Hand-over after the visit to a maker of small lathes and polishing machines

They need an AC servo motor to drive one machine axis, belt or direct. They take 12,000 a year, and the motor must drop into machines that are already drawn.

**Rating:** 2 kW, 9.55 N m at 2,000 r/min, 28.65 N m peak, 3,000 r/min top speed, from their 220 V three-phase drive. The axis is level, so nothing has to be held with the power off. It must turn smoothly at a few r/min, because ripple shows on the polished work.

**Shaft load:** 490 N across the middle of the shaft end and 98 N along it. Bearing life 20,000 h at rated speed.

**Fixed interfaces:**
- 130 mm square flange, pilot 110 h7 x 6, four 9 mm holes on a 145 circle. M8 socket screws (13 mm heads) go in from the motor's side.
- Shaft end 24 h6 x 65, 8 mm key, M8 end hole.
- Their cables exist. Power plug: MIL-DTL-5015 shell 22, insert 22-22, four contacts. Encoder plug: shell 20, insert 20-29.
- The drive reads a 17-bit absolute encoder over RS-485, 5 V.

**Room:** at most 230 mm behind the flange face and 135 mm above the shaft's centre, receptacles included, mating plugs not. At most 12 kg, as one person fits it.

**Surroundings:** coolant spray and oil mist, air up to 40 °C, IP65 with plugs mated.

**Cost:** 140 euros ex works.

**Our side:** we are a motor maker with our own winding and assembly. There is money for one large press tool, not two, and we build no circuit boards.

The designer's answer:

**How much iron for 9.55 N m**

The flange fixes the width, so torque has to come from length. The housing must stay inside 130 mm and still leave room behind the flange for the M8 heads. They sit 72.5 mm from the axis and reach in to 66 mm. I therefore make the body a cross, with arms 86 mm wide on a 130 mm core circle, which just clears them. Inside it fits a 122 mm stator with a 74 mm bore. The rotor is 72 mm, leaving a 1 mm gap.

With a 90 mm stack the rotor's volume is π × 36² × 90 = 366 cm³. Rated torque then asks for a shear of 9.55 / (2 × 0.000366) = 13 kPa, and peak torque for 39 kPa. That is reasonable for a closed motor without a fan. A 110 mm stack would run cooler and still fit, at 227 mm behind the flange, but it adds about 1.5 kg and uses up most of the slack in mass. I keep 90 mm: 180 sheets of 0.5 mm M400-50A.

I choose twelve slots and eight poles, one coil per tooth. A distributed winding has crossing end turns that cost length; these coils rise only about 11 mm from the stack. Ten poles would lift the winding factor from 0.866 to 0.933, but they bring subharmonic fields that heat the magnets.

Each coil has 20 turns of three 0.9 mm wires, with four coils in series per phase. At an estimated 1.56 mWb a pole, 80 turns give 32 V per 1,000 r/min. At 3,000 r/min that is 32 × 3 × √3 = 166 V between lines, which leaves room under 220 V. The torque constant is about 0.9 N m/A, so I count on 11 A rated and 33 A peak. Twenty metres of 1.91 mm² copper is 0.18 ohm cold, about 0.25 hot, so the copper loses 3 × 11² × 0.25 = 91 W.

**One press tool for two cores**

A stator built from separate teeth would hold more copper. But it needs its own tool and many joints, and its rotor sheet would need a second tool. With a one-piece stator ring, the rotor sheet comes out of the 74 mm bore, from the same strip and the same die. The cost aim and the tool budget both decide for the ring. The price is needle winding: a 3 mm lane stays free between coils for a 2.5 mm needle, and copper fills only about 35 per cent of the slot.

Glass-filled PBT insulators cover the tooth ends, and polyester liners cover the slot walls. After winding, a T-shaped wedge closes each slot and parts the two phases. Its lap of 2.7 mm plus the liner's 0.5 mm edge gives 3.2 mm of creepage.

The rotor core is an octagon with flat-backed NdFeB magnets, 21.5 x 7 x 44.8 mm, glued on in two rows. Twelve slots and eight poles cog every 15 degrees, so I set the rows 7.5 degrees apart to cancel it. The sheet's key stands 3.75 degrees off a pole; turning the rear pack over gives the whole step with one sheet. At 3,000 r/min a 46 g magnet pulls with 0.046 × 0.032 × 314² = 145 N. Eight of them put 145 × 8 / 2π = 185 N into the glass banding, or 8 MPa over 0.5 x 45 mm.

**A housing that grips when hot**

A die-cast barrel would need draft: one degree over 139 mm is 2.4 mm a side, bored away again into porous metal. I take a sawn 6063-T6 extrusion between two A380 shields. The shields are die-cast because they carry ribs, bosses and pockets, with stock left on the turned faces.

The stator is shrunk in 0.22 mm tight, which also carries its heat out. With tolerances the fit is 0.145 to 0.295 mm. At about 90 °C, the loosest pair keeps an estimated 0.05 mm. With a 4.1 mm wall that is 69,000 × 0.05/122 × 4.1/61 = 1.9 MPa, and at a friction of 0.1 it still holds about 400 N m. Four M5 screws and a dowel join each shield to the housing. Peak torque is only 418 N at the screws' radius of 68.6 mm.

**Shaft, bearings and a short spring**

The shaft is C45, ground on its seats. At the inner end of the 4 mm deep keyway I count only a 20 mm round. There, 11 N m of bending and 28.65 N m of torque give about 35 MPa combined. Even tripled for notches, 105 MPa is well under the roughly 250 MPa that C45 bears in fatigue.

The front bearing, a 6205, is fixed, so the shaft end stays put as the motor warms. A plate clamps its outer ring; a shoulder and circlip hold its inner ring. The rear 6204 slides against a wave spring, with an O-ring to stop its outer ring creeping. The belt load acts 49 mm ahead of the front bearing, and the bearings are 132 mm apart. The front one carries 490 × 181/132 = 672 N, or 690 N with the rotor's weight.

The spring gives 150 N at 3 mm and nothing at 4 mm, so it has little travel. I hold the lengths of shaft, housing and rear shield that set its room to ±0.05 mm. The front shield's bearing seat has no such limit in the model yet and must get it; the room then stays between about 2.8 and 3.5 mm. At the tight end it pushes 185 N. The front bearing then sees 0.56 × 690 + 1.9 × 283 = 924 N, and (14,000/924)³ million turns is about 29,000 h at 2,000 r/min.

**Two plugs and a wet machine**

An encoder receptacle facing rearward would end 229 mm behind the flange, before any room for its solder cups. I turn it upward on a tower of the rear cover. The power receptacle stands on a die-cast box on the housing. It is riveted under the roof by four cast studs, which saves four screws and four holes through the roof.

The encoder is bought, with its own bearings, so play in the motor's rear bearing does not read as angle. It sits on a 9 mm cone at any angle, and its zero is stored electrically.

A 25 x 38 x 7 fluororubber lip seal closes the front. The shields have 1.5 mm O-rings pressed into 1.15 mm of room, a 23 per cent squeeze. Flat gaskets seal the box, cover and encoder receptacle. The box stands on four bare feet, which stop its gasket at 0.8 mm and earth it.

**Assembly and service**

1. The stator is wound, tested at 1.5 kV, varnished, and slid into the housing at 180 °C.
2. The front bearing and retainer go into the front shield, then the finished rotor, circlip, seal and key.
3. A fixture guides this unit into the stator against the magnets' pull. The rear shield follows.
4. Three phase leads pass a bushing into the box; the earth lead goes to a terminal on the housing. All four are soldered with the box lying beside its seat, which is what their service loops are for.
5. Encoder, plug and cover follow from behind, so an encoder can be changed without opening the motor. Its zero must then be stored again.

**Against the brief**

- Torque and speed: the winding supports them on paper. Continuous torque in 40 °C air and peak torque at speed are to be tested.
- Smooth running: to be tested.
- Shaft load: 490 N across is met, by the stress and bearing sums above. 98 N along it stays open, as the shaft can shift.
- Bearing life: met, about 29,000 h by load against 20,000 h. Grease life is to be tested.
- Length behind the flange: met, 207 of 230 mm. Height above the shaft's centre: met, 120 of 135 mm.
- Mass: met, about 10 of 12 kg.
- Flange (130 mm, pilot 110 h7 x 6, four 9 mm holes on 145), receptacles 22-22 and 20-29, 17-bit RS-485 encoder: met. Contact order and data protocol must be asked of the buyer.
- Shaft end: not met over its whole length. In the last 4.5 mm before the flange face, inside the pilot, the shaft grows to 25 mm for the seal, which leaves 65 − 4.5 = 60.5 mm of 24 h6. Before release it must become 24 h6 up to the flange face, with a seal to suit. The 8 mm key and M8 end hole are drawn.
- IP65: to be tested.
- Cost: not costed; before release it must be, against 140 euros at 12,000 a year. The shared die and strip, the extruded housing and the riveted receptacle serve it.
- One large press tool and no circuit boards: met.

Weak spots still open:

- Only the shrink fit stops the stator turning, and the loosest pair lets go just above 125 °C. A pin between housing and pack must be added.
- The tightest pair could stress the housing to 69,000 × 0.295/122 = 167 MPa if the pack did not give. That is close to the alloy's proof strength, so the pack's ±0.055 mm must be narrowed, and I want the first housings measured.
- The four power contacts leave none for a winding thermistor, so the drive must guard against overload. The buyer has yet to confirm that it does.
- With the spring at its weakest, about 80 N cold and less when warm, a full 98 N push can shift the shaft by the front bearing's play. It needs a spring that keeps over 98 N warm, and a new life sum.
- The lip seal runs on an unhardened shaft; its track must be hardened.
- The stud heads are only 3.8 mm across and need a push-out test.

design.py (build123d, millimetres) builds the pieces and their assembly, and ends with product, the parts list, where each made piece names the folder of its shop programs. Its other words: bodies: what moves as one, the first standing still; joins: how the copies of a body hold; joints: a tree, each at 0 in the pose drawn; flexible: thin and springy; cables: drawn only; order: each copy with the way it comes from, and how far; show: about six seconds of the product at work; stands: false if it is held, hung or bolted down; mounted: what a wall, door or bench holds; carries: the load of its use; yearly: how many are made in a year; spec: the ratings, loads, sizes and flows of such a product; drives: what moves each axis; tools: tool points with their payload; tolerances: datums, sizes and fits that matter, by piece. Part 1 of 2:

FILE: design.py
"""AC servo motor, 130 mm frame: 2 kW, 9.55 N m at 2,000 r/min, 12 slots, 8 poles, serial encoder.

Pieces on the motor's axis have their z along it, toward the rear, and their y upward.
A station is a distance behind the flange face.
"""
import functools
import math

from build123d import *


# Mounting face, 130 mm servo frame: pilot 110 h7, four holes 9 on a 145 circle
FRAME = 130
CORNER_D = 165
FLANGE_T = 12
PILOT_D, PILOT_H, PILOT_BORE = 110, 6, 102
PILOT_FIT, PILOT_BAND = 0.02, 0.035
MOUNT_PCD, MOUNT_HOLE = 145, 9

# Body
SHIELD_T = 17
HOUSING_L = 139
REAR_T = 8
HOUSING_END = SHIELD_T + HOUSING_L
BODY_END = HOUSING_END + REAR_T
ARM_W = 86
BAND_W = 55
GROOVE_W, GROOVE_FLOOR, GROOVE_DEPTH = 5.2, 2.5, 4
EDGE_R = 0.6
TIE_X, TIE_Y = 35, 59
TIE_HOLE, TIE_SINK_D, TIE_SINK, TIE_L, TIE_TAP = 5.5, 10, 6, 20, 15
DOWEL_D, DOWEL_L, DOWEL_IN, DOWEL_HOLE = 6, 12, 8, 6.1
DOWEL_SEAT = DOWEL_D - 0.02
DOWEL_DEPTH = DOWEL_L - DOWEL_IN + 1
DOWEL_AT = (-TIE_X, TIE_Y)

# Casting and machining
STOCK = 0.6
OUTER_DRAFT, INNER_DRAFT, PIN_DRAFT = 1.5, 3, 4
LEAD_IN = 0.5
EDGE_BREAK = 0.3  # on the cut edges that a hand meets
LENGTH_LIMIT = 0.05  # on the lengths that set the wave spring's room, the circlip's play and the encoder's seat
PITCH = {3: 0.5, 4: 0.7, 5: 0.8, 8: 1.25}
TAP_DRILL = {3: 2.5, 4: 3.3, 5: 4.2, 8: 6.8}
CLEARANCE = {3: 3.4, 4: 4.5}

# Front shield
HUB_D, HUB_H = 45.5, 4.5
RECESS_FLOOR, RECESS_R = 4, 2.5
RIB_W, RIB_TOP, RIB_DRAFT, RIB_BLEND = 5.5, -1.5, 5, 2
WEB_T = 4
INNER_RIB_W, INNER_RIB_TOP = 3.5, 16
SKIRT_BORE, MOAT_D, MOAT_FLOOR = 116.5, 107, 3
EAR_RIM, BOLT_SEAT = 2, 8  # the back of each ear is sunk inside a rim, and seats the 13 mm head of an M8 screw
POCKET_R, POCKET_FLOOR = 2, 6  # pockets under the housing's end, which shuts them
SIDE_POCKET = ((26.5, 56.5), (26.5, 63), (8, 63))
BOSS_POCKET = ((41.5, 46.5), (41.5, 55), (35, 51.5))  # beside a screw or the dowel
CORNER_POCKET = ((41.5, 46.5), (41.5, 63), (35.5, 63), (28.5, 56.5))  # where there is neither
FRONT_DOWEL_DEPTH = 13

# Registers and their O-rings
FRONT_REGISTER, REAR_REGISTER, REGISTER_PLAY = 122.5, 120, 0.04
SPIGOT_L = 6.5
CORD, CORD_GROOVE_W, CORD_GROOVE_DEPTH, CORD_GROOVE_AT = 1.5, 2, 1.15, 2
FRONT_ORING, REAR_ORING = 120, 117

# Bearings (bore, outside, width, outside of the inner ring) and what holds them
FRONT_BEARING = (25, 52, 15, 33.6)  # 6205
REAR_BEARING = (20, 47, 14, 28.6)  # 6204
BOSS_END = SHIELD_T + SPIGOT_L
RETAINER_NIP = 0.15  # the outer ring stands proud of its boss, so that the retainer clamps it
FRONT_BEARING_END = BOSS_END + RETAINER_NIP
FRONT_BEARING_AT, REAR_BEARING_AT = FRONT_BEARING_END - FRONT_BEARING[2], 141
BOSS_WALL = 3.5
SEAT_K5, SEAT_H7 = 0.01, 0.02
SEAL_D, SEAL_W, SEAL_AT = 38, 7, -1.5
SEAL_SHOULDER_D, BEARING_RELIEF_D = 35, 45
CIRCLIP_T, CIRCLIP_GROOVE_D, CIRCLIP_GROOVE_W = 1.2, 23.9, 1.3  # DIN 471
RETAINER_D, RETAINER_T, RETAINER_PCD = 73, 1.9, 62
RETAINER_SCREW_L, RETAINER_TAP = 10, 9.5
SPRING_OD, SPRING_ID, SPRING_T, SPRING_WAVES = 46, 39, 0.5, 4
SPRING_FREE, SPRING_ROOM, SPRING_PRESS = 4, 3, 0.2
CREEP_GROOVE_DEPTH = 1.2  # its O-ring keeps the floating outer ring from turning when the seat is warm

# Stator
SLOTS = 12
STATOR_D, STATOR_BORE, SHRINK = 122, 74, 0.22  # the aluminium housing still grips the smallest stator at 125 C
STATOR_LIMIT = 0.055
LAMINATION_T, LAMINATIONS = 0.5, 180
STACK_L = LAMINATION_T * LAMINATIONS
STACK_AT = 33
STACK_END = STACK_AT + STACK_L
TOOTH_W, SHOE_AT, SLOT_FLOOR, SLOT_R = 10.5, 39.5, 54.6, 0.5
SLOT_MOUTH = 3  # the lane between two coils is as wide, for a flat winding needle of 2.5
PEG_AT, PEG_D, PEG_L = 57.5, 2.5, 2
WELD_GROOVE_R, WELD_GROOVE_DEPTH = 1.2, 0.7
LINER_T, LINER_PROUD, LINER_R, LINER_LIP = 0.5, 2.5, 0.4, 3.75
WEDGE_T, WEDGE_LAP, WEDGE_R = 0.5, 2.7, 0.3  # lap and liner give 3.2 of creepage from the coil to the tooth's tip
BRIDGE_H, CHEEK_T, PLASTIC_DRAFT = 4.5, 1.5, 1
INNER_CHEEK, OUTER_CHEEK = (16, 9), (22, 12)
FENDER_W, FENDER_PITCH = 1.2, 6
COIL_PLAY, COIL_BEND = 0.05, 2

# Rotor
POLES, SKEW = 8, 7.5
ROTOR_D, BANDING_T = 72, 0.5
MAGNET_W, MAGNET_T, MAGNET_L = 21.5, 7, 44.8
CORE_FLAT = ROTOR_D / 2 - BANDING_T - MAGNET_T
NOSE_H, NOSE_PLAY = 1, 0.1
CORE_BORE, CORE_LIMIT, KNURL_TIGHT = 36, 0.035, 0.08
CORE_HOLE_D, CORE_HOLE_PCD = 5, 47
DIMPLE_D, DIMPLE_H, DIMPLE_TIGHT = 3, 0.3, 0.02  # half-sheared pegs, which lock the sheets of a pack together in the die
DIMPLE_SLOT_L = 4  # the end sheet's radial slots grip the pegs by their flanks, and leave their spacing free
CORE_KEY_W, CORE_KEY_H, CORE_KEY_PLAY, CORE_KEYWAY_DEPTH = 5, 1.5, 0.1, 2
RING_D, RING_T = 70, 3.04
RING_BORE, RING_LIMIT = 35.85, 0.05  # under the core's bore, so that the warm aluminium still grips the knurl behind the packs

# Shaft end 24 h6 with a DIN 6885 keyway and an M8 end hole
SHAFT_D, SHAFT_OUT, SHAFT_H6, SHAFT_BAND, TIP_CHAMFER = 24, 65, 0.01, 0.013, 0.8
KEY_W, KEY_H, KEY_L, KEYWAY_DEPTH, KEYWAY_L = 8, 7, 45, 4, 55
KEY_AT = KEYWAY_L - SHAFT_OUT - KEY_L / 2
KEY_SINK_D, KEY_SINK, KEY_TAP, KEY_DRILL = 6, 2.4, 5, 7
END_TAP, END_DRILL, END_MOUTH = 19, 25, 9
SEAL_RAMP = (-4.5, -3)
FRONT_SHOULDER_D, COLLAR_D, COLLAR_W, REAR_SHOULDER_D = 31, 40, 3, 26
NECK_D, STUB_AT = 16, 165
TAPER_D, TAPER_L, TAPER = 9, 10, 1 / 10  # the 9 mm 1:10 cone of hollow-shaft servo encoders
RELIEF_W, RELIEF_DEPTH = 2, 0.3
TAPER_AT = STUB_AT + RELIEF_W
STUB_END = TAPER_AT + TAPER_L
STUB_TAP, STUB_DRILL, STUB_MOUTH = 9, 12, 5

# Rear shield, from its joint face
REAR_BOSS_END = REAR_BEARING_AT - HOUSING_END - LEAD_IN
SPRING_FLOOR = REAR_BEARING_AT + REAR_BEARING[2] + SPRING_ROOM - HOUSING_END
REAR_SKIRT_BORE, NECK_HOLE = 112, 18
PAD_D, PAD_H = 70, 2
REAR_RIB_END, REAR_SCREW_BOSS_D = -5, 9

# Encoder: a bought unit with its own bearings, whose case hangs on a spring plate
ENCODER_AT = BODY_END + PAD_H
ENCODER_D, ENCODER_L, ENCODER_GAP, ENCODER_RECESS_D = 48, 26, 2, 50
WING_AT, WING_SPAN, WING_W, WING_T, WING_HOLE = 30, 68, 12, 0.3, 3.2
WING_SCREW_L, WING_TAP = 6, 6.5
HOLLOW_D, HOLLOW_SINK_D, HOLLOW_WEB, TAPER_DRAW = 15, 8, 3.5, 1.5
SOCKET_AT, SOCKET_PITCH, SOCKET_WAYS, SOCKET_DEPTH = -15, 2, 5, 5
PLUG_W, PLUG_T, PLUG_H, PLUG_KEY = 11, 3.5, 7, 7

# Encoder cover
GASKET_T, GASKET_SET = 1, 0.8
COVER_AT = BODY_END + GASKET_SET
COVER_D, COVER_L, COVER_WALL, COVER_PLAY = 76.5, 42, 3, 0.5
COVER_FLANGE, COVER_FLANGE_T, COVER_FLANGE_R = 82, 4, 10
COVER_SCREWS, COVER_SCREW_L, COVER_TAP = 61, 12, 8.5
TOWER_W, TOWER_TOP, TOWER_ROOF = 44, 46, 5
SIGNAL_AT = 20.5

# Connector box
BOX_AT, BOX_W, BOX_H, BOX_R, BOX_EDGE_R = 123, 54.5, 38.2, 3.5, 1
BOX_WALL, BOX_ROOF, ROOM_DRAFT = 2.5, 3, 1.6  # the roof is within the 3.2 that MIL-DTL-5015 allows a panel
BOX_SCREWS, BOX_SINK_D, BOX_SINK, BOX_SCREW_L = 44, 6, 2.2, 42
COLUMN_D, FOOT_D, FOOT_SEAT_D, FOOT_SINK = 5.5, 5.3, 5.6, 0.7  # the feet locate the box, earth it and limit the gasket's squeeze
BOX_TAP, BOX_DRILL = 6, 6.8
STUD_D, STUD_DRAFT, STUD_HEAD_D, STUD_HEAD_H = 2.9, 1, 3.8, 1.4  # a narrow head, as die-cast metal bears little upsetting
POWER_ORING, POWER_ORING_SEAT = 36, 39.6
LEAD_HOLE_D, LEAD_HOLE_AT, BUSHING_BORE = 16, 138, 14
BUSHING_GRIP, BUSHING_BARB = 5.6, 0.4
EARTH_AT, EARTH_SCREW_L, TERMINAL_T, WASHER_T = (15, 130), 6, 0.8, 0.5

# MIL-DTL-5015 receptacles: power shell 22 (1 3/8-18 UNEF, insert 22-22), signal shell 20 (1 1/4-18 UNEF, insert 20-29)
POWER = dict(thread=34.9, rim=32.8, bore=30.4, flange=41.3, holes=31.75, back=31.75, length=19.05)
SIGNAL = dict(thread=31.75, rim=29.6, bore=27.2, flange=38.1, holes=29.4, back=28.6, length=19.05)
THREAD_PITCH, THREAD_DEPTH = 25.4 / 18, 0.8
SHELL_FLANGE_T, SHELL_BACK, SHELL_DEPTH, SHELL_HOLE, CUP_L = 2.7, 6, 15, 3.2, 4
POWER_PIN_D, POWER_PIN_PITCH, PIN_SET_BACK = 3.6, 9.6, 1.5
SIGNAL_PIN_D, SIGNAL_PIN_RINGS = 1.6, ((-9.5, 11), (4.8, 5))
SMALL_SCREW_L = 8
SIGNAL_HOLE_D = SIGNAL["back"] + 0.6
LEAD_D, SLEEVE_T, SLEEVE_L = 2.6, 0.4, 8
PLATE_W, PLATE_L, PLATE_T, PLATE_AT = 40, 70, 0.2, 80

LOW = (Align.CENTER, Align.CENTER, Align.MIN)
HIGH = (Align.CENTER, Align.CENTER, Align.MAX)


def tan(degrees):
    return math.tan(math.radians(degrees))


def turned(point, degrees):
    c, s = math.cos(math.radians(degrees)), math.sin(math.radians(degrees))
    return (point[0] * c - point[1] * s, point[0] * s + point[1] * c, *point[2:])


def around(point, count, start=0):
    return [turned(point, start + 360 * k / count) for k in range(count)]


def square_of(pitch):
    return around((pitch / 2, pitch / 2), 4)


TIES = around((TIE_X, TIE_Y), 4)
MOUNTS = around((MOUNT_PCD / 2, 0), 4, 45)
RETAINER_HOLES = around((RETAINER_PCD / 2, 0), 3, 90)
WINGS = around((WING_AT, 0), 2)


def figure(corners, plane=Plane.XY):
    """A sketch through corners (x, y), or (x, y, radius) where one is rounded."""
    with BuildSketch(plane) as sketch:
        Polygon(*[corner[:2] for corner in corners], align=None)
        for radius in {corner[2] for corner in corners if len(corner) > 2}:
            spots = [Vector(corner[:2]) for corner in corners if corner[2:] == (radius,)]
            fillet([v for v in sketch.vertices() if any((Vector(v) - spot).length < 1e-4 for spot in spots)], radius)
    return sketch.sketch


def half_section(corners):
    """A sketch of (radius, z) corners, to revolve about z."""
    return figure(corners, Plane.XZ)


def drilled(d, depth, point=140):
    """A blind hole from z = 0 downward, with its drill's point."""
    tip = 0 if point == 180 else d / 2 / tan(point / 2)
    with BuildPart() as hole:
        revolve(half_section([(0, 0), (d / 2, 0), (d / 2, -depth), (0, -depth - tip)]), Axis.Z)
    return hole.part


def tapped(size, depth, drill_depth, point=140):
    with BuildPart() as hole:
        add(drilled(TAP_DRILL[size], drill_depth, point))
        Cylinder(size / 2, depth, align=HIGH)
    return hole.part


def boss(d, z_tip, z_root, draft):
    """A drafted round, d across at its tip."""
    with BuildPart() as cone:
        revolve(half_section([(0, z_tip), (d / 2, z_tip), (d / 2 + abs(z_root - z_tip) * tan(draft), z_root), (0, z_root)]), Axis.Z)
    return cone.part


def rib(width, r_from, r_to, z_tip, z_root, draft):
    """A drafted rib along x, with rounded edges at its tip."""
    root = width / 2 + abs(z_root - z_tip) * tan(draft)
    with BuildPart() as bar:
        extrude(figure([(-width / 2, z_tip, 0.8), (width / 2, z_tip, 0.8), (root, z_root), (-root, z_root)], Plane.YZ.offset(r_from)), r_to - r_from, dir=(1, 0, 0))
    return bar.part


def spots(points, z, way=1):
    return [Location((x, y, z), (0 if way > 0 else 180, 0, 0)) for x, y in points]


def faced_outline(piece, z):
    """The outer edge of the face that is turned at z."""
    level = piece.faces().filter_by(Plane.XY).filter_by_position(Axis.Z, z - 0.01, z + 0.01)
    return level.sort_by(SortBy.AREA)[-1].outer_wire()


def body_outline():
    """The section of housing and rear shield: a cross on a circle, with two grooves in each arm."""
    half, band = FRAME / 2, BAND_W / 2
    floor = half - GROOVE_DEPTH
    arm = [(band, half, EDGE_R), (band + 0.5, floor, EDGE_R), (band + 0.5 + GROOVE_FLOOR, floor, EDGE_R), (band + GROOVE_W, half, EDGE_R), (ARM_W / 2, half, EDGE_R)]
    quarter = [*arm, (ARM_W / 2, ARM_W / 2), *[(y, x, r) for x, y, r in reversed(arm)]]
    with BuildSketch() as outline:
        add(figure([turned(corner, 90 * k) for k in range(4) for corner in reversed(quarter)]))
        with PolarLocations(0, 4, 45):
            add(corner_web())
    return outline.sketch


def corner_web():
    """The part of the core circle that shows between two arms."""
    with BuildSketch() as web:
        Circle(FRAME / 2)
        Rectangle(FRAME, GROOVE_DEPTH * 4, align=(Align.MIN, Align.CENTER), mode=Mode.INTERSECT)
    return web.sketch


def spigot_profile(register, face, way):
    """A shield's spigot from its end to the joint face, with lead-in and O-ring groove."""
    r, root = (register - REGISTER_PLAY) / 2, register / 2 - CORD_GROOVE_DEPTH
    along = [(r - 0.4, SPIGOT_L), (r, SPIGOT_L - 1), (r, CORD_GROOVE_AT + CORD_GROOVE_W), (root, CORD_GROOVE_AT + CORD_GROOVE_W), (root, CORD_GROOVE_AT), (r, CORD_GROOVE_AT), (r, 0)]
    return [(radius, face + way * z) for radius, z in along]


PILOT_R = (PILOT_D - PILOT_FIT) / 2
PILOT_PROFILE = [(PILOT_R - LEAD_IN, -PILOT_H), (PILOT_R, LEAD_IN - PILOT_H), (PILOT_R, 0)]
PILOT_MOUTH = [(PILOT_BORE / 2 + EDGE_BREAK, -PILOT_H), (PILOT_BORE / 2 - EDGE_BREAK, 2 * EDGE_BREAK - PILOT_H)]
SEAL_SEAT = [(SEAL_D / 2 + LEAD_IN, -HUB_H), (SEAL_D / 2, 1 - HUB_H), (SEAL_D / 2, SEAL_AT + SEAL_W), (SEAL_SHOULDER_D / 2, SEAL_AT + SEAL_W)]
FRONT_SEAT = [(FRONT_BEARING[1] / 2 + LEAD_IN, BOSS_END), (FRONT_BEARING[1] / 2, BOSS_END - LEAD_IN), (FRONT_BEARING[1] / 2, FRONT_BEARING_AT), (BEARING_RELIEF_D / 2, FRONT_BEARING_AT),
              (BEARING_RELIEF_D / 2, FRONT_BEARING_AT - 1), (SEAL_SHOULDER_D / 2, FRONT_BEARING_AT - 1)]
FRONT_WAIST = RECESS_FLOOR + WEB_T / 2 + LEAD_IN


def front_recess():
    """The room between hub and pilot ring, less the four ribs."""
    top = -PILOT_H - 2
    hub = lambda z: HUB_D / 2 + (z + HUB_H) * tan(INNER_DRAFT)
    rim = lambda z: PILOT_BORE / 2 - (z + PILOT_H) * tan(INNER_DRAFT)
    with BuildPart() as recess:
        revolve(half_section([(hub(top), top), (rim(top), top), (rim(RECESS_FLOOR), RECESS_FLOOR, RECESS_R), (hub(RECESS_FLOOR), RECESS_FLOOR, RECESS_R)]), Axis.Z)
        with PolarLocations(0, 4, 45):
            add(rib(RIB_W, HUB_D / 2 - 1, PILOT_BORE / 2 + 1, RIB_TOP, RECESS_FLOOR + 1, RIB_DRAFT), mode=Mode.SUBTRACT)
        ribs = recess.faces().filter_by(lambda face: face.geom_type in (GeomType.PLANE, GeomType.CYLINDER) and top + 1 < face.center().Z < RECESS_FLOOR - 0.1)
        walls = recess.faces().filter_by(lambda face: face not in ribs).edges()
        fillet(ribs.edges().filter_by(lambda edge: edge in walls), RIB_BLEND)
    return recess.part


def joint_pocket(corners, side):
    """A core in the joint face, on the side +1 or -1 of the upper arm."""
    mouth = SHIELD_T + STOCK
    with BuildPart() as pocket:
        extrude(figure([(side * x, y, POCKET_R) for x, y in corners], Plane.XY.offset(mouth)), mouth - POCKET_FLOOR, dir=(0, 0, -1), taper=INNER_DRAFT)
    return pocket.part


def ear_recess():
    with BuildPart() as recess:
        with BuildSketch(Plane.XY.offset(FLANGE_T)) as mouth:
            with Locations((ARM_W / 2, ARM_W / 2)):
                Rectangle(*[(FRAME - ARM_W) / 2 - EAR_RIM] * 2, align=Align.MIN)
            Circle(CORNER_D / 2 - EAR_RIM, mode=Mode.INTERSECT)
            Circle(FRAME / 2, mode=Mode.SUBTRACT)
            fillet(mouth.vertices(), POCKET_R)
        extrude(amount=BOLT_SEAT - FLANGE_T, taper=INNER_DRAFT)
    return recess.part


@functools.cache
def front_shield_casting():
    back, end = SHIELD_T + STOCK, BOSS_END + STOCK
    floor = RECESS_FLOOR + WEB_T
    boss_r = FRONT_BEARING[1] / 2 + BOSS_WALL
    lean = (end - floor) * tan(INNER_DRAFT)
    with BuildPart() as relief:
        with BuildSketch(Plane.XY.offset(FLANGE_T)):
            with Locations((ARM_W / 2, ARM_W / 2)):
                Rectangle(FRAME, FRAME, align=Align.MIN)
        extrude(amount=SHIELD_T, taper=-OUTER_DRAFT)
        add(boss(FRAME - 2 * SHIELD_T * tan(OUTER_DRAFT), FLANGE_T + SHIELD_T, FLANGE_T, OUTER_DRAFT), mode=Mode.SUBTRACT)
    with BuildPart() as shield:
        with BuildSketch(Plane.XY.offset(-STOCK)):
            Rectangle(FRAME, FRAME)
            Circle(CORNER_D / 2, mode=Mode.INTERSECT)
        extrude(amount=back + STOCK, taper=1.2)
        with PolarLocations(0, 4):
            add(relief.part, mode=Mode.SUBTRACT)
        add(boss(PILOT_D + STOCK, -PILOT_H - STOCK, -STOCK, INNER_DRAFT))
        add(boss(FRONT_REGISTER + STOCK, end, back, INNER_DRAFT))
        # Room for the end turns, with ribs and the retainer's bosses
        revolve(half_section([(boss_r, end), (SKIRT_BORE / 2, end), (SKIRT_BORE / 2 - (end - MOAT_FLOOR) * tan(2.2), MOAT_FLOOR, 1),
                              (MOAT_D / 2 + 0.5, MOAT_FLOOR, 1), (MOAT_D / 2, floor, 2), (boss_r + lean, floor, 1.5)]), Axis.Z, mode=Mode.SUBTRACT)
        with PolarLocations(0, 6, 30):
            add(rib(INNER_RIB_W, boss_r - 1, SKIRT_BORE / 2 + 1, INNER_RIB_TOP, MOAT_FLOOR - 0.5, INNER_DRAFT))
        with Locations(RETAINER_HOLES):
            add(boss(8, end, floor - 1, 2))
        add(front_recess(), mode=Mode.SUBTRACT)
        with Locations((0, 0, -HUB_H)):
            Cylinder(HUB_D / 2 + 1, PILOT_H, align=HIGH, mode=Mode.SUBTRACT)
        # Cored bore, holes and pockets
        add(boss(SEAL_D - 3 * STOCK, SEAL_AT + SEAL_W - STOCK, -HUB_H, 2), mode=Mode.SUBTRACT)
        add(boss(SEAL_SHOULDER_D - 2 * STOCK, FRONT_WAIST, 0, PIN_DRAFT), mode=Mode.SUBTRACT)
        add(boss(SEAL_SHOULDER_D - 2 * STOCK, FRONT_WAIST, SHIELD_T, PIN_DRAFT), mode=Mode.SUBTRACT)
        add(boss(FRONT_BEARING[1] - 3 * STOCK, FRONT_BEARING_AT + STOCK, end, 2), mode=Mode.SUBTRACT)
        with Locations(MOUNTS):
            add(boss(MOUNT_HOLE - 1.8, -STOCK, FLANGE_T, INNER_DRAFT), mode=Mode.SUBTRACT)
        with Locations(TIES):
            add(boss(TIE_SINK_D - 1.4, TIE_SINK - STOCK, -STOCK, PIN_DRAFT), mode=Mode.SUBTRACT)
            add(boss(TIE_HOLE - 1.7, TIE_SINK - STOCK, back, INNER_DRAFT), mode=Mode.SUBTRACT)
        with PolarLocations(0, 4):
            add([ear_recess(), joint_pocket(SIDE_POCKET, 1), joint_pocket(SIDE_POCKET, -1), joint_pocket(BOSS_POCKET, 1)], mode=Mode.SUBTRACT)
        add(joint_pocket(BOSS_POCKET, -1), mode=Mode.SUBTRACT)
        with PolarLocations(0, 3, 90, 270):
            add(joint_pocket(CORNER_POCKET, -1), mode=Mode.SUBTRACT)
        with Locations(DOWEL_AT):
            add(boss(DOWEL_HOLE - 1.7, SHIELD_T - FRONT_DOWEL_DEPTH, back, 2.2), mode=Mode.SUBTRACT)
    return shield.part


def make_front_shield():
    far, before, behind = CORNER_D, -PILOT_H - 2, BOSS_END + 2
    with BuildPart() as shield:
        add(front_shield_casting())
        revolve(half_section([(0, before), (0, PILOT_MOUTH[1][1]), *reversed(PILOT_MOUTH), *PILOT_PROFILE, (far, 0), (far, before)]), Axis.Z, mode=Mode.SUBTRACT)
        revolve(half_section([(0, behind), (0, BOSS_END), *spigot_profile(FRONT_REGISTER, SHIELD_T, 1), (far, SHIELD_T), (far, behind)]), Axis.Z, mode=Mode.SUBTRACT)
        revolve(half_section([(0, -HUB_H), *SEAL_SEAT, *reversed(FRONT_SEAT), (0, BOSS_END)]), Axis.Z, mode=Mode.SUBTRACT)
        for z in (0, SHIELD_T):
            chamfer(faced_outline(shield, z).edges(), EDGE_BREAK)
        with Locations(MOUNTS):
            Hole(MOUNT_HOLE / 2)
        with Locations(spots(TIES, 0, -1)):
            CounterBoreHole(TIE_HOLE / 2, TIE_SINK_D / 2, TIE_SINK)
        for places, d in ((MOUNTS, MOUNT_HOLE), (TIES, TIE_SINK_D)):
            with Locations(places):
                Cone(d / 2 + EDGE_BREAK, d / 2 - EDGE_BREAK, 2 * EDGE_BREAK, align=LOW, mode=Mode.SUBTRACT)
        with Locations(spots(RETAINER_HOLES, BOSS_END)):
            add(tapped(4, RETAINER_TAP, RETAINER_TAP + 2.5), mode=Mode.SUBTRACT)
        with Locations(spots([DOWEL_AT], SHIELD_T)):
            add(drilled(DOWEL_HOLE, FRONT_DOWEL_DEPTH), mode=Mode.SUBTRACT)
    return shield.part


STATOR_SEAT_R = (STATOR_D - SHRINK) / 2
HOUSING_BORE = [(FRONT_REGISTER / 2 + LEAD_IN, 0), (FRONT_REGISTER / 2, 1.5), (FRONT_REGISTER / 2, SPIGOT_L + 1.5), (STATOR_SEAT_R, SPIGOT_L + 3),
                (STATOR_SEAT_R, STACK_END - SHIELD_T), (REAR_REGISTER / 2, STACK_END - SHIELD_T), (REAR_REGISTER / 2, HOUSING_L - 1.5), (REAR_REGISTER / 2 + LEAD_IN, HOUSING_L)]
BOX_HOLES = [(x, BOX_AT + z) for x, z in square_of(BOX_SCREWS)]


def on_housing(x, station):
    return Location((x, FRAME / 2, station - SHIELD_T), (-90, 0, 0))


def make_housing():
    with BuildPart() as housing:
        with BuildSketch():
            add(body_outline())
        extrude(amount=HOUSING_L)
        for z in (0, HOUSING_L):
            chamfer(faced_outline(housing, z).edges(), EDGE_BREAK)
        revolve(half_section([(0, 0), *HOUSING_BORE, (0, HOUSING_L)]), Axis.Z, mode=Mode.SUBTRACT)
        with Locations(TIES):
            Cylinder(TAP_DRILL[5] / 2, HOUSING_L, align=LOW, mode=Mode.SUBTRACT)
        for z, way in ((0, -1), (HOUSING_L, 1)):
            with Locations(spots(TIES, z, way)):
                Cylinder(5 / 2, TIE_TAP, align=HIGH, mode=Mode.SUBTRACT)
            with Locations(spots([DOWEL_AT], z, way)):
                add(drilled(DOWEL_SEAT, DOWEL_IN + 2), mode=Mode.SUBTRACT)
        with Locations([on_housing(*hole) for hole in BOX_HOLES]):
            add(tapped(3, BOX_TAP, BOX_DRILL, 180), mode=Mode.SUBTRACT)
            Cylinder(FOOT_SEAT_D / 2, FOOT_SINK, align=HIGH, mode=Mode.SUBTRACT)
        with Locations(on_housing(0, LEAD_HOLE_AT)):
            Cylinder(LEAD_HOLE_D / 2, 10, align=HIGH, mode=Mode.SUBTRACT)
        with Locations(on_housing(*EARTH_AT)):
            Cylinder(4 / 2, 10, align=HIGH, mode=Mode.SUBTRACT)
    return housing.part


REAR_SEAT_R = (REAR_BEARING[1] + SEAT_H7) / 2
REAR_SEAT = [(REAR_SEAT_R + LEAD_IN, REAR_BOSS_END), (REAR_SEAT_R, REAR_BOSS_END + LEAD_IN), (REAR_SEAT_R, SPRING_FLOOR), (NECK_HOLE / 2, SPRING_FLOOR)]
PAD_TOP = REAR_T + PAD_H
ENCODER_RECESS = [(ENCODER_RECESS_D / 2 + 0.3, PAD_TOP), (ENCODER_RECESS_D / 2, PAD_TOP - 0.3), (ENCODER_RECESS_D / 2, REAR_T), (NECK_HOLE / 2, REAR_T)]
CREEP_RING_AT = REAR_BEARING_AT + REAR_BEARING[2] / 2 - HOUSING_END
PAD_PROFILE = [(PAD_D / 2 - LEAD_IN, PAD_TOP), (PAD_D / 2, PAD_TOP - LEAD_IN), (PAD_D / 2, REAR_T)]
REAR_WAIST = REAR_T - WEB_T / 2


@functools.cache
def rear_shield_casting():
    """The whole piece lies behind the body or inside it."""
    floor, skirt_end, boss_end = REAR_T - WEB_T, -SPIGOT_L - STOCK, REAR_BOSS_END - STOCK
    boss_d, lean = REAR_BEARING[1] + 2 * BOSS_WALL, tan(INNER_DRAFT)
    with BuildPart() as shield:
        with BuildSketch(Plane.XY.offset(-STOCK)):
            add(body_outline())
        extrude(amount=REAR_T + 2 * STOCK)
        draft(shield.faces().filter_by(lambda face: abs(face.normal_at().Z) < 0.1), Plane.XY.offset(-STOCK), 1.7)
        add(boss(REAR_REGISTER + STOCK, skirt_end, -STOCK, INNER_DRAFT))
        add(boss(PAD_D + STOCK, PAD_TOP + STOCK, REAR_T, 6))
        add(boss(boss_d + 3, boss_end, 0, 0))
        revolve(half_section([(boss_d / 2, boss_end), (REAR_SKIRT_BORE / 2 + (skirt_end - boss_end) * lean, boss_end), (REAR_SKIRT_BORE / 2 - (floor - skirt_end) * lean, floor, 1.5),
                              (boss_d / 2 + (floor - boss_end) * lean, floor, 1.5)]), Axis.Z, mode=Mode.SUBTRACT)
        with PolarLocations(0, 8):
            add(rib(INNER_RIB_W, boss_d / 2 - 1, REAR_SKIRT_BORE / 2 + 1, REAR_RIB_END + 2, floor + 1, PIN_DRAFT))
        with Locations(square_of(COVER_SCREWS)):
            add(boss(REAR_SCREW_BOSS_D - 1, REAR_RIB_END, floor + 1, INNER_DRAFT))
        with Locations(WINGS):
            add(boss(REAR_SCREW_BOSS_D - 2, REAR_RIB_END, floor + 1, INNER_DRAFT))
        add(boss(REAR_BEARING[1] - 3 * STOCK, SPRING_FLOOR - STOCK, boss_end, 2), mode=Mode.SUBTRACT)
        add(boss(ENCODER_RECESS_D - 2 * STOCK, REAR_T + STOCK, PAD_TOP + STOCK, 8), mode=Mode.SUBTRACT)
        add(boss(NECK_HOLE - 2 * STOCK, REAR_WAIST, 0, 5), mode=Mode.SUBTRACT)
        add(boss(NECK_HOLE - 2 * STOCK, REAR_WAIST, PAD_TOP, 6), mode=Mode.SUBTRACT)
        with Locations(TIES):
            add(boss(TIE_HOLE - 1.7, -STOCK, REAR_T + STOCK, PIN_DRAFT), mode=Mode.SUBTRACT)
    return shield.part


def make_rear_shield():
    far, before, behind = CORNER_D, REAR_BOSS_END - 2, PAD_TOP + 2
    skirt = REAR_SKIRT_BORE / 2 - 1
    with BuildPart() as shield:
        add(rear_shield_casting())
        revolve(half_section([(0, before), (0, REAR_BOSS_END), (skirt, REAR_BOSS_END), (skirt, -SPIGOT_L), *spigot_profile(REAR_REGISTER, 0, -1), (far, 0), (far, before)]), Axis.Z, mode=Mode.SUBTRACT)
        revolve(half_section([(0, behind), (0, PAD_TOP), *PAD_PROFILE, (far, REAR_T), (far, behind)]), Axis.Z, mode=Mode.SUBTRACT)
        revolve(half_section([(0, REAR_BOSS_END), *REAR_SEAT, *reversed(ENCODER_RECESS), (0, PAD_TOP)]), Axis.Z, mode=Mode.SUBTRACT)
        for z in (0, REAR_T):
            chamfer(faced_outline(shield, z).edges(), EDGE_BREAK)
        with Locations((0, 0, CREEP_RING_AT)):
            Cylinder(REAR_SEAT_R + CREEP_GROOVE_DEPTH, CORD_GROOVE_W, mode=Mode.SUBTRACT)
        with Locations(TIES):
            Hole(TIE_HOLE / 2)
        with Locations(spots(square_of(COVER_SCREWS), REAR_T)):
            add(tapped(4, COVER_TAP, COVER_TAP + 2), mode=Mode.SUBTRACT)
        with Locations(spots(WINGS, PAD_TOP)):
            add(tapped(3, WING_TAP, WING_TAP + 2), mode=Mode.SUBTRACT)
        with Locations(spots([DOWEL_AT], 0, -1)):
            add(drilled(DOWEL_HOLE, DOWEL_DEPTH), mode=Mode.SUBTRACT)
    return shield.part


BOX_CEILING = BOX_H - BOX_ROOF
SHELL_HOLE_D = POWER["thread"] + 0.3
FOOT_H = GASKET_SET + FOOT_SINK
STUDS = square_of(POWER["holes"])
STUD_END = BOX_CEILING - SHELL_FLANGE_T


def box_room():
    """The inside, with a screw column in each corner."""
    wall, column = BOX_W / 2 - BOX_WALL, (BOX_SCREWS - COLUMN_D) / 2
    corner = [(wall, column, 1.8), (column, column, COLUMN_D / 2), (column, wall, 1.8)]
    with BuildPart() as room:
        extrude(figure([turned(point, 90 * k) for k in range(4) for point in corner]), BOX_CEILING, dir=(0, 0, 1), taper=ROOM_DRAFT)
        fillet(room.edges().group_by(Axis.Z)[-1], 0.5)
    return room.part


@functools.cache
def box_casting():
    """Each stud carries the metal for its head as a longer, tapered tip."""
    spare = STUD_HEAD_H * (STUD_HEAD_D / STUD_D) ** 2 * 1.03
    with BuildPart() as box:
        with BuildSketch():
            RectangleRounded(BOX_W, BOX_W, BOX_R)
        extrude(amount=BOX_H, taper=OUTER_DRAFT)
        fillet(box.edges().group_by(Axis.Z)[-1], BOX_EDGE_R)
        add(box_room(), mode=Mode.SUBTRACT)
        add(boss(SHELL_HOLE_D, BOX_H, BOX_CEILING, PIN_DRAFT), mode=Mode.SUBTRACT)
        add(boss(POWER_ORING_SEAT, BOX_CEILING + CORD_GROOVE_DEPTH, BOX_CEILING, 5), mode=Mode.SUBTRACT)
        with Locations(square_of(BOX_SCREWS)):
            add(boss(FOOT_D, -FOOT_H, 0, 2))
            add(boss(BOX_SINK_D - 1, BOX_H - BOX_SINK + 0.4, BOX_H, 8), mode=Mode.SUBTRACT)
        with Locations(STUDS):
            add(boss(STUD_D - 2 * spare * tan(STUD_DRAFT), STUD_END - spare, BOX_CEILING, STUD_DRAFT))
    return box.part


def box_blank():
    """The box before its studs are riveted."""
    with BuildPart() as box:
        add(box_casting())
        with Locations(spots(square_of(BOX_SCREWS), BOX_H)):
            CounterBoreHole(SHELL_HOLE / 2, BOX_SINK_D / 2, BOX_SINK)
    return box.part


def make_connector_box():
    with BuildPart() as box:
        add(box_blank())
        with Locations(spots(STUDS, STUD_END)):
            Cylinder(STUD_D, BOX_CEILING / 2, align=HIGH, mode=Mode.SUBTRACT)
            Cylinder(STUD_HEAD_D / 2, STUD_HEAD_H, align=HIGH)
    return box.part


def cup_outline(d, width, top, radius, z=0):
    """The cover's section: a circle with the receptacle's tower on top."""
    with BuildSketch(Plane.XY.offset(z)) as outline:
        Circle(d / 2)
        Rectangle(width, top, align=(Align.CENTER, Align.MIN))
        fillet(outline.vertices().filter_by(lambda v: v.Y > 1), radius)
    return outline.sketch


def cover_mouth(z=0):
    return cup_outline(PAD_D + COVER_PLAY, TOWER_W - 2 * COVER_WALL, TOWER_TOP - TOWER_ROOF + 1, 2.5, z)


@functools.cache
def cover_casting():
    """The whole piece lies behind the body."""
    with BuildPart() as room:
        extrude(cover_mouth(-STOCK), COVER_L - COVER_WALL + STOCK, taper=1.6)
        fillet(room.edges().group_by(Axis.Z)[-1], 1)
    with BuildPart() as cover:
        extrude(cup_outline(COVER_D, TOWER_W, TOWER_TOP + 2 * STOCK, 2.5, -STOCK), COVER_L + STOCK, taper=1.2)
        fillet(cover.edges().group_by(Axis.Z)[-1], 1.2)
        with BuildSketch(Plane.XY.offset(-STOCK)):
            RectangleRounded(COVER_FLANGE, COVER_FLANGE, COVER_FLANGE_R)
        extrude(amount=COVER_FLANGE_T + STOCK, taper=INNER_DRAFT)
        add(room.part, mode=Mode.SUBTRACT)
    return cover.part


def make_encoder_cover():
    seat = Plane((0, TOWER_TOP, SIGNAL_AT), x_dir=(1, 0, 0), z_dir=(0, 1, 0))
    with BuildPart() as cover:
        add(cover_casting())
        split(bisect_by=Plane.XY)
        split(bisect_by=seat, keep=Keep.BOTTOM)
        with Locations(square_of(COVER_SCREWS)):
            Hole(CLEARANCE[4] / 2)
        with BuildSketch(seat):
            Circle(SIGNAL_HOLE_D / 2)
            with Locations(square_of(SIGNAL["holes"])):
                Circle(3 / 2)
        extrude(amount=-TOWER_ROOF - 1.5, mode=Mode.SUBTRACT)
    return cover.part


COLLAR_END = STACK_AT - RING_T
KNURL_END = STACK_END + RING_T + 1


def shaft_front(stock=0):
    """(radius, station) from the tip to the collar; stock is left on the ground seats."""
    out, seat = (SHAFT_D - SHAFT_H6) / 2 + stock, (FRONT_BEARING[0] + SEAT_K5) / 2 + stock
    return [(out - TIP_CHAMFER - stock, -SHAFT_OUT), (out, TIP_CHAMFER + stock - SHAFT_OUT), (out, SEAL_RAMP[0]), (seat, SEAL_RAMP[1]), (seat, FRONT_BEARING_END),
            (FRONT_SHOULDER_D / 2, FRONT_BEARING_END), (FRONT_SHOULDER_D / 2, COLLAR_END - COLLAR_W), (COLLAR_D / 2 - LEAD_IN, COLLAR_END - COLLAR_W), (COLLAR_D / 2, COLLAR_END - COLLAR_W + LEAD_IN)]


def shaft_rear(stock=0):
    """(radius, station) from the encoder's stub to the collar."""
    cone, seat, knurl = TAPER_D / 2 + stock, (REAR_BEARING[0] + SEAT_K5) / 2 + stock, (CORE_BORE + KNURL_TIGHT) / 2
    tip = cone - (TAPER_L - LEAD_IN) * TAPER / 2
    seat_end = REAR_BEARING_AT + REAR_BEARING[2] + 1
    return [(tip - LEAD_IN - stock, STUB_END), (tip, STUB_END - LEAD_IN - stock), (cone, TAPER_AT), (cone, STUB_AT), (NECK_D / 2 - LEAD_IN, STUB_AT), (NECK_D / 2, STUB_AT - LEAD_IN), (NECK_D / 2, seat_end),
            (seat - LEAD_IN - stock, seat_end), (seat, seat_end - LEAD_IN - stock), (seat, REAR_BEARING_AT), (REAR_SHOULDER_D / 2, REAR_BEARING_AT), (REAR_SHOULDER_D / 2, KNURL_END),
            (knurl - LEAD_IN, KNURL_END), (knurl, KNURL_END - 1), (knurl, COLLAR_END), (COLLAR_D / 2, COLLAR_END)]


# Root diameter, first station and width of the circlip's groove and of the grinding reliefs
SHAFT_GROOVES = [(CIRCLIP_GROOVE_D, FRONT_BEARING_AT - CIRCLIP_GROOVE_W, CIRCLIP_GROOVE_W), (FRONT_BEARING[0] - 2 * RELIEF_DEPTH, FRONT_BEARING_END - RELIEF_W, RELIEF_W),
                 (REAR_BEARING[0] - 2 * RELIEF_DEPTH, REAR_BEARING_AT, RELIEF_W), (TAPER_D - 2 * RELIEF_DEPTH, STUB_AT, RELIEF_W)]
KEYWAY_FLOOR = SHAFT_D / 2 - KEYWAY_DEPTH
CORE_KEYWAY_FLOOR = CORE_BORE / 2 - CORE_KEYWAY_DEPTH


def make_shaft():
    with BuildPart() as shaft:
        revolve(half_section([(0, -SHAFT_OUT), *shaft_front(), *reversed(shaft_rear()), (0, STUB_END)]), Axis.Z)
        for root, station, width in SHAFT_GROOVES:
            revolve(half_section([(root / 2, station), (root / 2 + 2, station), (root / 2 + 2, station + width), (root / 2, station + width)]), Axis.Z, mode=Mode.SUBTRACT)
        for size, tap, drill, mouth, z, way in ((8, END_TAP, END_DRILL, END_MOUTH, -SHAFT_OUT, -1), (4, STUB_TAP, STUB_DRILL, STUB_MOUTH, STUB_END, 1)):
            with Locations(spots([(0, 0)], z, way)):
                add(tapped(size, tap, drill), mode=Mode.SUBTRACT)
                Cone(0, mouth / 2, mouth / 2 / tan(30), align=HIGH, mode=Mode.SUBTRACT)
        with BuildSketch(Plane.XZ.offset(KEYWAY_FLOOR)):
            with Locations((0, -SHAFT_OUT)):
                SlotOverall(2 * KEYWAY_L, KEY_W, rotation=90)
        extrude(amount=KEY_H, mode=Mode.SUBTRACT)
        with Locations(Location((0, -KEYWAY_FLOOR, KEY_AT), (90, 0, 0))):
            add(tapped(3, KEY_TAP, KEY_DRILL), mode=Mode.SUBTRACT)
        # The keyway that clocks both rotor packs
        with BuildSketch(Plane.XZ.offset(CORE_KEYWAY_FLOOR)):
            with Locations((0, KNURL_END)):
                SlotCenterToCenter(2 * (KNURL_END - STACK_AT), CORE_KEY_W, rotation=90)
        extrude(amount=KEY_H, mode=Mode.SUBTRACT)
    return shaft.part


HALF_SLOT = 180 / SLOTS


def both_sides(side):
    """Corners beside the tooth on x, and their mirror images beside the next tooth."""
    return [*side, *[turned((x, -y, *rest), 2 * HALF_SLOT) for x, y, *rest in reversed(side)]]


def in_slot(along, aside):
    """A point by its distance along the slot's middle line, and from that line toward the tooth on x."""
    return turned((along, -aside), HALF_SLOT)


def beside_lane(x, aside):
    """The y at which a line beside the slot's middle line passes x."""
    return x * tan(HALF_SLOT) - aside / math.cos(math.radians(HALF_SLOT))


def tooth_root(inset=0):
    """Where the tooth's flank meets the slot's floor, both inset."""
    y = TOOTH_W / 2 + inset
    return (SLOT_FLOOR - inset) / math.cos(math.radians(HALF_SLOT)) - y * tan(HALF_SLOT), y


YOKE_AT = tooth_root()[0]
TOOTH_MID = (SHOE_AT + YOKE_AT) / 2


def slot_corners():
    inside = STATOR_BORE / 2 - 3
    return both_sides([(inside, beside_lane(inside, SLOT_MOUTH / 2)), (SHOE_AT, beside_lane(SHOE_AT, SLOT_MOUTH / 2), SLOT_R), (SHOE_AT, TOOTH_W / 2, SLOT_R), (*tooth_root(), SLOT_R)])


WELD_GROOVES = around((STATOR_D / 2 + WELD_GROOVE_R - WELD_GROOVE_DEPTH, 0), SLOTS // 2, 2 * HALF_SLOT)
PEG_HOLES = around((PEG_AT, 0), SLOTS)


def make_stator_lamination():
    with BuildPart() as lamination:
        with BuildSketch():
            Circle(STATOR_D / 2)
            Circle(STATOR_BORE / 2, mode=Mode.SUBTRACT)
            with PolarLocations(0, SLOTS):
                add(figure(slot_corners()), mode=Mode.SUBTRACT)
            with Locations(PEG_HOLES):
                Circle(PEG_D / 2, mode=Mode.SUBTRACT)
            with Locations(WELD_GROOVES):
                Circle(WELD_GROOVE_R, mode=Mode.SUBTRACT)
        extrude(amount=LAMINATION_T)
    return lamination.part


def liner_corners(inset, radius):
    """The slot's wall, inset, from one lip round to the other."""
    shoe = SHOE_AT + inset
    return both_sides([(shoe, TOOTH_W / 2 + LINER_LIP), (shoe, TOOTH_W / 2 + inset, radius), (*tooth_root(inset), radius)])


def make_slot_liner():
    with BuildPart() as liner:
        extrude(figure([*liner_corners(0, LINER_R + LINER_T), *reversed(liner_corners(LINER_T, LINER_R))]), STACK_L + 2 * LINER_PROUD, dir=(0, 0, 1))
    return liner.part


WEDGE_L = STACK_L + 2 * BRIDGE_H


def make_slot_wedge():
    """Its head laps both lips of the liner and shuts the mouth; its stem stands between the two phases."""
    under, tip = SHOE_AT + LINER_T, TOOTH_W / 2 + LINER_LIP - WEDGE_LAP
    over = under + WEDGE_T
    side = [(under, tip), (over, tip), (over, beside_lane(over, WEDGE_T / 2), WEDGE_R), in_slot(SLOT_FLOOR - LINER_T - COIL_PLAY, WEDGE_T / 2)]
    with BuildPart() as wedge:
        extrude(figure([(under, beside_lane(under, 0)), *both_sides(side)]), WEDGE_L, dir=(0, 0, 1))
    return wedge.part


def make_tooth_insulator():
    """Its origin is the middle of the tooth's end face."""
    length = YOKE_AT - SHOE_AT
    peg = PEG_AT - TOOTH_MID
    with BuildPart() as bridge:
        extrude(figure([(-TOOTH_W / 2, 0), (TOOTH_W / 2, 0), (TOOTH_W / 2 - 0.07, BRIDGE_H, COIL_BEND), (0.07 - TOOTH_W / 2, BRIDGE_H, COIL_BEND)], Plane.YZ), (length + CHEEK_T) / 2, both=True)
    with BuildPart() as insulator:
        add(bridge.part)
        for side, (width, height) in ((-1, INNER_CHEEK), (1, OUTER_CHEEK)):
            with BuildSketch():
                with Locations((side * (length + CHEEK_T) / 2, 0)):
                    RectangleRounded(CHEEK_T, width, 0.5)
            extrude(amount=height, taper=PLASTIC_DRAFT)
        # Two fenders hold the turns off the shoe, which leaves the wedge its way in
        with BuildSketch():
            with Locations((-length / 2, 0)), GridLocations(0, FENDER_PITCH, 1, 2):
                RectangleRounded(2 * (LINER_T + WEDGE_T), FENDER_W, 0.3)
        extrude(amount=INNER_CHEEK[1] - 0.5, taper=PLASTIC_DRAFT)
        with BuildSketch():
            with Locations((peg - 0.75, 0)):
                RectangleRounded(5.5, 5, 0.8)
        extrude(amount=CHEEK_T)
        with Locations((peg, 0)):
            add(boss(PEG_D - 0.15, -PEG_L, 0, 1.5))
        with BuildSketch():
            RectangleRounded(length - 0.4, TOOTH_W - 2 * CHEEK_T, 1)
        extrude(amount=BRIDGE_H - CHEEK_T, taper=2, mode=Mode.SUBTRACT)
    return insulator.part


COIL_GAP = LINER_T + COIL_PLAY
COIL_FROM = SHOE_AT + WEDGE_T + COIL_GAP


def make_coil():
    """The room of 20 turns of three 0.9 wires round the tooth on x: 67.5 mm2 a side for 44 of enamelled wire, beside the needle's lane."""
    root, side = tooth_root(COIL_GAP)
    section = [(COIL_FROM, side), (root, side), in_slot(SLOT_FLOOR - COIL_GAP, SLOT_MOUTH / 2), (COIL_FROM, beside_lane(COIL_FROM, SLOT_MOUTH / 2))]
    with BuildPart() as coil:
        with BuildSketch(Plane.YZ.offset(TOOTH_MID), mode=Mode.PRIVATE) as window:
            RectangleRounded(2 * side, STACK_L + 2 * BRIDGE_H, COIL_BEND)
        sweep(figure([(*corner, 0.6) for corner in section]), window.sketch.face().outer_wire())
    return coil.part


def rotor_corners():
    edge = (MAGNET_W + NOSE_PLAY) / 2
    pole = [(CORE_FLAT + NOSE_H, -edge, 0.3), (CORE_FLAT, -edge), (CORE_FLAT, edge), (CORE_FLAT + NOSE_H, edge, 0.3)]
    return [turned(corner, 360 * k / POLES) for k in range(POLES) for corner in pole]


CORE_HOLES = around((CORE_HOLE_PCD / 2, 0), POLES)
DIMPLE_COUNT, DIMPLE_ANGLE = POLES // 2, 180 / POLES
DIMPLES = around((CORE_HOLE_PCD / 2, 0), DIMPLE_COUNT, DIMPLE_ANGLE)

def core_bore():
    """Its key stands half the skew off a pole, so that a pack which is turned over lies the whole skew from the other."""
    with BuildSketch() as bore:
        Circle(CORE_BORE / 2)
        with PolarLocations(CORE_BORE / 2, 1, SKEW / 2 - 90):
            RectangleRounded(2 * CORE_KEY_H, CORE_KEY_W - CORE_KEY_PLAY, 0.3, mode=Mode.SUBTRACT)
    return bore.sketch


def rotor_sheet():
    with BuildPart() as sheet:
        with BuildSketch():
            add(figure(rotor_corners()))
            add(core_bore(), mode=Mode.SUBTRACT)
            with Locations(CORE_HOLES):
                Circle(CORE_HOLE_D / 2, mode=Mode.SUBTRACT)
        extrude(amount=LAMINATION_T)
    return sheet.part


def make_rotor_lamination():
    with BuildPart() as lamination:
        add(rotor_sheet())
        with Locations(DIMPLES):
            Cylinder(DIMPLE_D / 2, DIMPLE_H, align=LOW, mode=Mode.SUBTRACT)
        with Locations(spots(DIMPLES, LAMINATION_T)):
            Cylinder((DIMPLE_D + DIMPLE_TIGHT) / 2, DIMPLE_H, align=LOW)
    return lamination.part


def make_rotor_end_lamination():
    """It closes a pack: it has slots for the last sheet's pegs, and no pegs of its own."""
    with BuildPart() as lamination:
        add(rotor_sheet())
        with BuildSketch():
            with PolarLocations(CORE_HOLE_PCD / 2, DIMPLE_COUNT, DIMPLE_ANGLE):
                SlotOverall(DIMPLE_SLOT_L, DIMPLE_D)
        extrude(amount=LAMINATION_T, mode=Mode.SUBTRACT)
    return lamination.part


def make_magnet():
    with BuildPart() as magnet:
        with BuildSketch():
            Rectangle(MAGNET_T, MAGNET_W, align=(Align.MIN, Align.CENTER))
            with Locations((-CORE_FLAT, 0)):
                Circle(CORE_FLAT + MAGNET_T - 0.001, mode=Mode.INTERSECT)
        extrude(amount=MAGNET_L / 2, both=True)
    return magnet.part


def annulus(outside, bore, height):
    with BuildPart() as ring:
        with BuildSketch():
            Circle(outside / 2)
            Circle(bore / 2, mode=Mode.SUBTRACT)
        extrude(amount=height)
    return ring.part


def make_banding():
    return annulus(ROTOR_D, ROTOR_D - 2 * BANDING_T, STACK_L)


def make_balance_ring():
    with BuildPart() as ring:
        Cylinder(RING_D / 2, RING_T, align=LOW)
        Hole(RING_BORE / 2)
        with Locations(BALANCE_HOLES):
            Hole(CORE_HOLE_D / 2)
    return ring.part


BALANCE_HOLES = around(((RING_D + CORE_BORE) / 4, 0), POLES)


def make_bearing_retainer():
    with BuildPart() as retainer:
        Cylinder(RETAINER_D / 2, RETAINER_T, align=LOW)
        Hole(BEARING_RELIEF_D / 2)
        with Locations(RETAINER_HOLES):
            Hole(CLEARANCE[4] / 2)
    return retainer.part


def gasket(outline, opening, holes, hole_d):
    """Drawn at the thickness of its sheet; the screws squeeze it to GASKET_SET."""
    with BuildPart() as sheet:
        with BuildSketch():
            add(outline)
            add(opening, mode=Mode.SUBTRACT)
            with Locations(holes):
                Circle(hole_d / 2, mode=Mode.SUBTRACT)
        extrude(amount=GASKET_T)
    return sheet.part


def rounded_square(width, radius):
    return figure(around((width / 2, width / 2, radius), 4))


def disc(d):
    with BuildSketch() as sketch:
        Circle(d / 2)
    return sketch.sketch


def make_box_gasket():
    inner = BOX_W / 2 - 3.1
    opening = figure([turned(corner, 90 * k) for k in range(4) for corner in ((inner, inner / 2 - 1, 2), (inner / 2 - 1, inner, 2))])
    return gasket(rounded_square(BOX_W, BOX_R), opening, square_of(BOX_SCREWS), COLUMN_D)


def make_signal_gasket():
    return gasket(rounded_square(SIGNAL["flange"] + 0.9, 4.7), disc(SIGNAL_HOLE_D), square_of(SIGNAL["holes"]), SHELL_HOLE)


def make_cover_gasket():
    with BuildSketch() as outline:
        RectangleRounded(COVER_FLANGE, COVER_FLANGE, COVER_FLANGE_R)
        with Locations((0, TOWER_TOP / 2)):
            RectangleRounded(TOWER_W, TOWER_TOP, 2.5)
    return gasket(outline.sketch, cover_mouth(), square_of(COVER_SCREWS), CLEARANCE[4])


def make_rating_plate():
    with BuildPart() as plate:
        with BuildSketch():
            RectangleRounded(PLATE_W, PLATE_L, 3)
        extrude(amount=PLATE_T)
    return plate.part


# Bought parts


def make_screw(size, length, head_d, head_h, style):
    """style: "cap" and "button" have a hexagon socket, "pan" a cross recess."""
    r, head = size / 2, head_d / 2
    with BuildPart() as screw:
        revolve(half_section([(0, -length), (0.76 * r, -length), (r, 0.24 * r - length), (r, 0), (head, 0), (head, head_h), (0, head_h)]), Axis.Z)
        crown = screw.edges().group_by(Axis.Z)[-1]
        if style == "cap":
            chamfer(crown, 0.09 * size)
        else:
            fillet(crown, (0.55 if style == "pan" else 0.8) * head_h)
        with BuildSketch(Plane.XY.offset(head_h)):
            if style == "pan":
                Rectangle(0.5 * head_d, 0.13 * head_d)
                Rectangle(0.13 * head_d, 0.5 * head_d)
            else:
                RegularPolygon((size - (1 if style == "cap" else 1.5)) / 2, 6, major_radius=False)
        extrude(amount=-0.55 * head_h, mode=Mode.SUBTRACT)
    return screw.part


def make_dowel():
    with BuildPart() as dowel:
        Cylinder(DOWEL_D / 2, DOWEL_L, align=LOW)
        chamfer(dowel.edges().filter_by(GeomType.CIRCLE), DOWEL_D / 10)
    return dowel.part


def ball_track(width, split_d, play):
    """The room that the balls sweep; it lies 1.2 deep in the inner ring."""
    ball = width / 4
    with BuildPart() as track:
        with Locations((0, 0, width / 2)):
            Torus(split_d / 2 + ball - 1.2, ball + play)
    return track.part


def make_inner_ring(bore, outside, width, split_d):
    with BuildPart() as ring:
        revolve(half_section([(bore / 2, 0, 0.6), (split_d / 2, 0), (split_d / 2, width), (bore / 2, width, 0.6)]), Axis.Z)
        add(ball_track(width, split_d, 0.02), mode=Mode.SUBTRACT)
    return ring.part


def make_outer_ring(bore, outside, width, split_d):
    """With its balls and seals."""
    inner, lip, outer = split_d / 2 + 0.3, outside / 2 - 4, outside / 2
    with BuildPart() as ring:
        revolve(half_section([(inner, 0.3), (lip, 0.3), (lip, 0), (outer, 0, 0.6), (outer, width, 0.6), (lip, width), (lip, width - 0.3), (inner, width - 0.3)]), Axis.Z)
        add(ball_track(width, split_d, 0))
    return ring.part


def make_shaft_seal():
    """z = 0 is its closed back, with the second lip; the sprung lip points to the open side."""
    shaft, outer = FRONT_BEARING[0] / 2, SEAL_D / 2
    lips = [(shaft + 0.8, 5.5), (shaft - 0.1, 4.2), (shaft + 0.9, 1.6), (shaft + 0.9, 1), (shaft - 0.05, 0.3), (shaft + 0.2, 0)]
    with BuildPart() as seal:
        revolve(half_section([(outer, 0, 0.5), (outer + 0.05, SEAL_W - 1), (outer - 0.3, SEAL_W), (outer - 1.6, SEAL_W), (outer - 1.6, 1.6, 0.5), (shaft + 2, 1.6, 0.5), (shaft + 2, 5.5), *lips]), Axis.Z)
        with Locations((0, 0, 4)):
            Torus(shaft + 2.2, 0.7)
    return seal.part


def make_o_ring(bore):
    with BuildPart() as ring:
        Torus((bore + CORD) / 2, CORD / 2)
    return ring.part


def make_circlip():
    with BuildPart() as clip:
        with BuildSketch():
            with Locations((0, -0.6)):
                Circle(CIRCLIP_GROOVE_D / 2 + 2.4)
            with Locations((-2.6, 14.1), (2.6, 14.1)):
                Circle(2.1)
                Circle(1, mode=Mode.SUBTRACT)
            Circle(CIRCLIP_GROOVE_D / 2, mode=Mode.SUBTRACT)
            Rectangle(1.4, CIRCLIP_GROOVE_D, align=(Align.CENTER, Align.MIN), mode=Mode.SUBTRACT)
        extrude(amount=CIRCLIP_T)
    return clip.part


def make_wave_spring():
    """Drawn SPRING_PRESS higher than the room that it is squeezed into."""
    rise = (SPRING_ROOM + SPRING_PRESS - SPRING_T) / 2
    cut = lambda angle: figure([(r, rise * (1 + math.cos(math.radians(SPRING_WAVES * angle))) + z) for r, z in ((SPRING_ID / 2, 0), (SPRING_OD / 2, 0), (SPRING_OD / 2, SPRING_T), (SPRING_ID / 2, SPRING_T))],
                               Plane.XZ.rotated((0, 0, angle)))
    with BuildPart() as wave:
        loft([cut(angle) for angle in [360 / SPRING_WAVES * k / 12 for k in range(13)]])
    with BuildPart() as spring:
        with PolarLocations(0, SPRING_WAVES):
            add(wave.part)
    return spring.part


def make_key():
    with BuildPart() as key:
        with BuildSketch(Plane.XZ):
            SlotOverall(KEY_L, KEY_W, rotation=90)
        extrude(amount=KEY_H)
        with Locations(Plane.XZ.offset(KEY_H)):
            CounterBoreHole(CLEARANCE[3] / 2, KEY_SINK_D / 2, KEY_SINK)
    return key.part


def make_shell(thread, rim, bore, flange, holes, back, length):
    """A receptacle's shell: z = 0 is the front of its flange, and the key lies toward +y."""
    crest, root, start = thread / 2, thread / 2 - THREAD_DEPTH, length - 2.5
    ridges = [corner for k in range(10) for z in [start - k * THREAD_PITCH] for corner in ((root, z), (crest, z - 0.4 * THREAD_PITCH), (crest, z - 0.5 * THREAD_PITCH), (root, z - 0.9 * THREAD_PITCH))]
    with BuildPart() as shell:
        with BuildSketch():
            RectangleRounded(flange, flange, (flange - holes) / 2)
            Circle(back / 2 - 1.5, mode=Mode.SUBTRACT)
            with Locations(square_of(holes)):
                Circle(SHELL_HOLE / 2, mode=Mode.SUBTRACT)
        extrude(amount=-SHELL_FLANGE_T)
        revolve(half_section([(bore / 2, 0), (bore / 2, length - 0.3), (bore / 2 + 0.3, length), (rim / 2, length, 0.4), (rim / 2, start + 0.2), *ridges, (root, 0)]), Axis.Z)
        with Locations((0, 0, -SHELL_FLANGE_T - SHELL_BACK)):
            add(annulus(back, back - 3, SHELL_BACK))
        with BuildSketch(Plane.XY.offset(length - SHELL_DEPTH)):
            with Locations((0, bore / 2 - 0.7)):
                RectangleRounded(2.6, 2.4, 0.9)
        extrude(amount=SHELL_DEPTH - 0.3)
    return shell.part
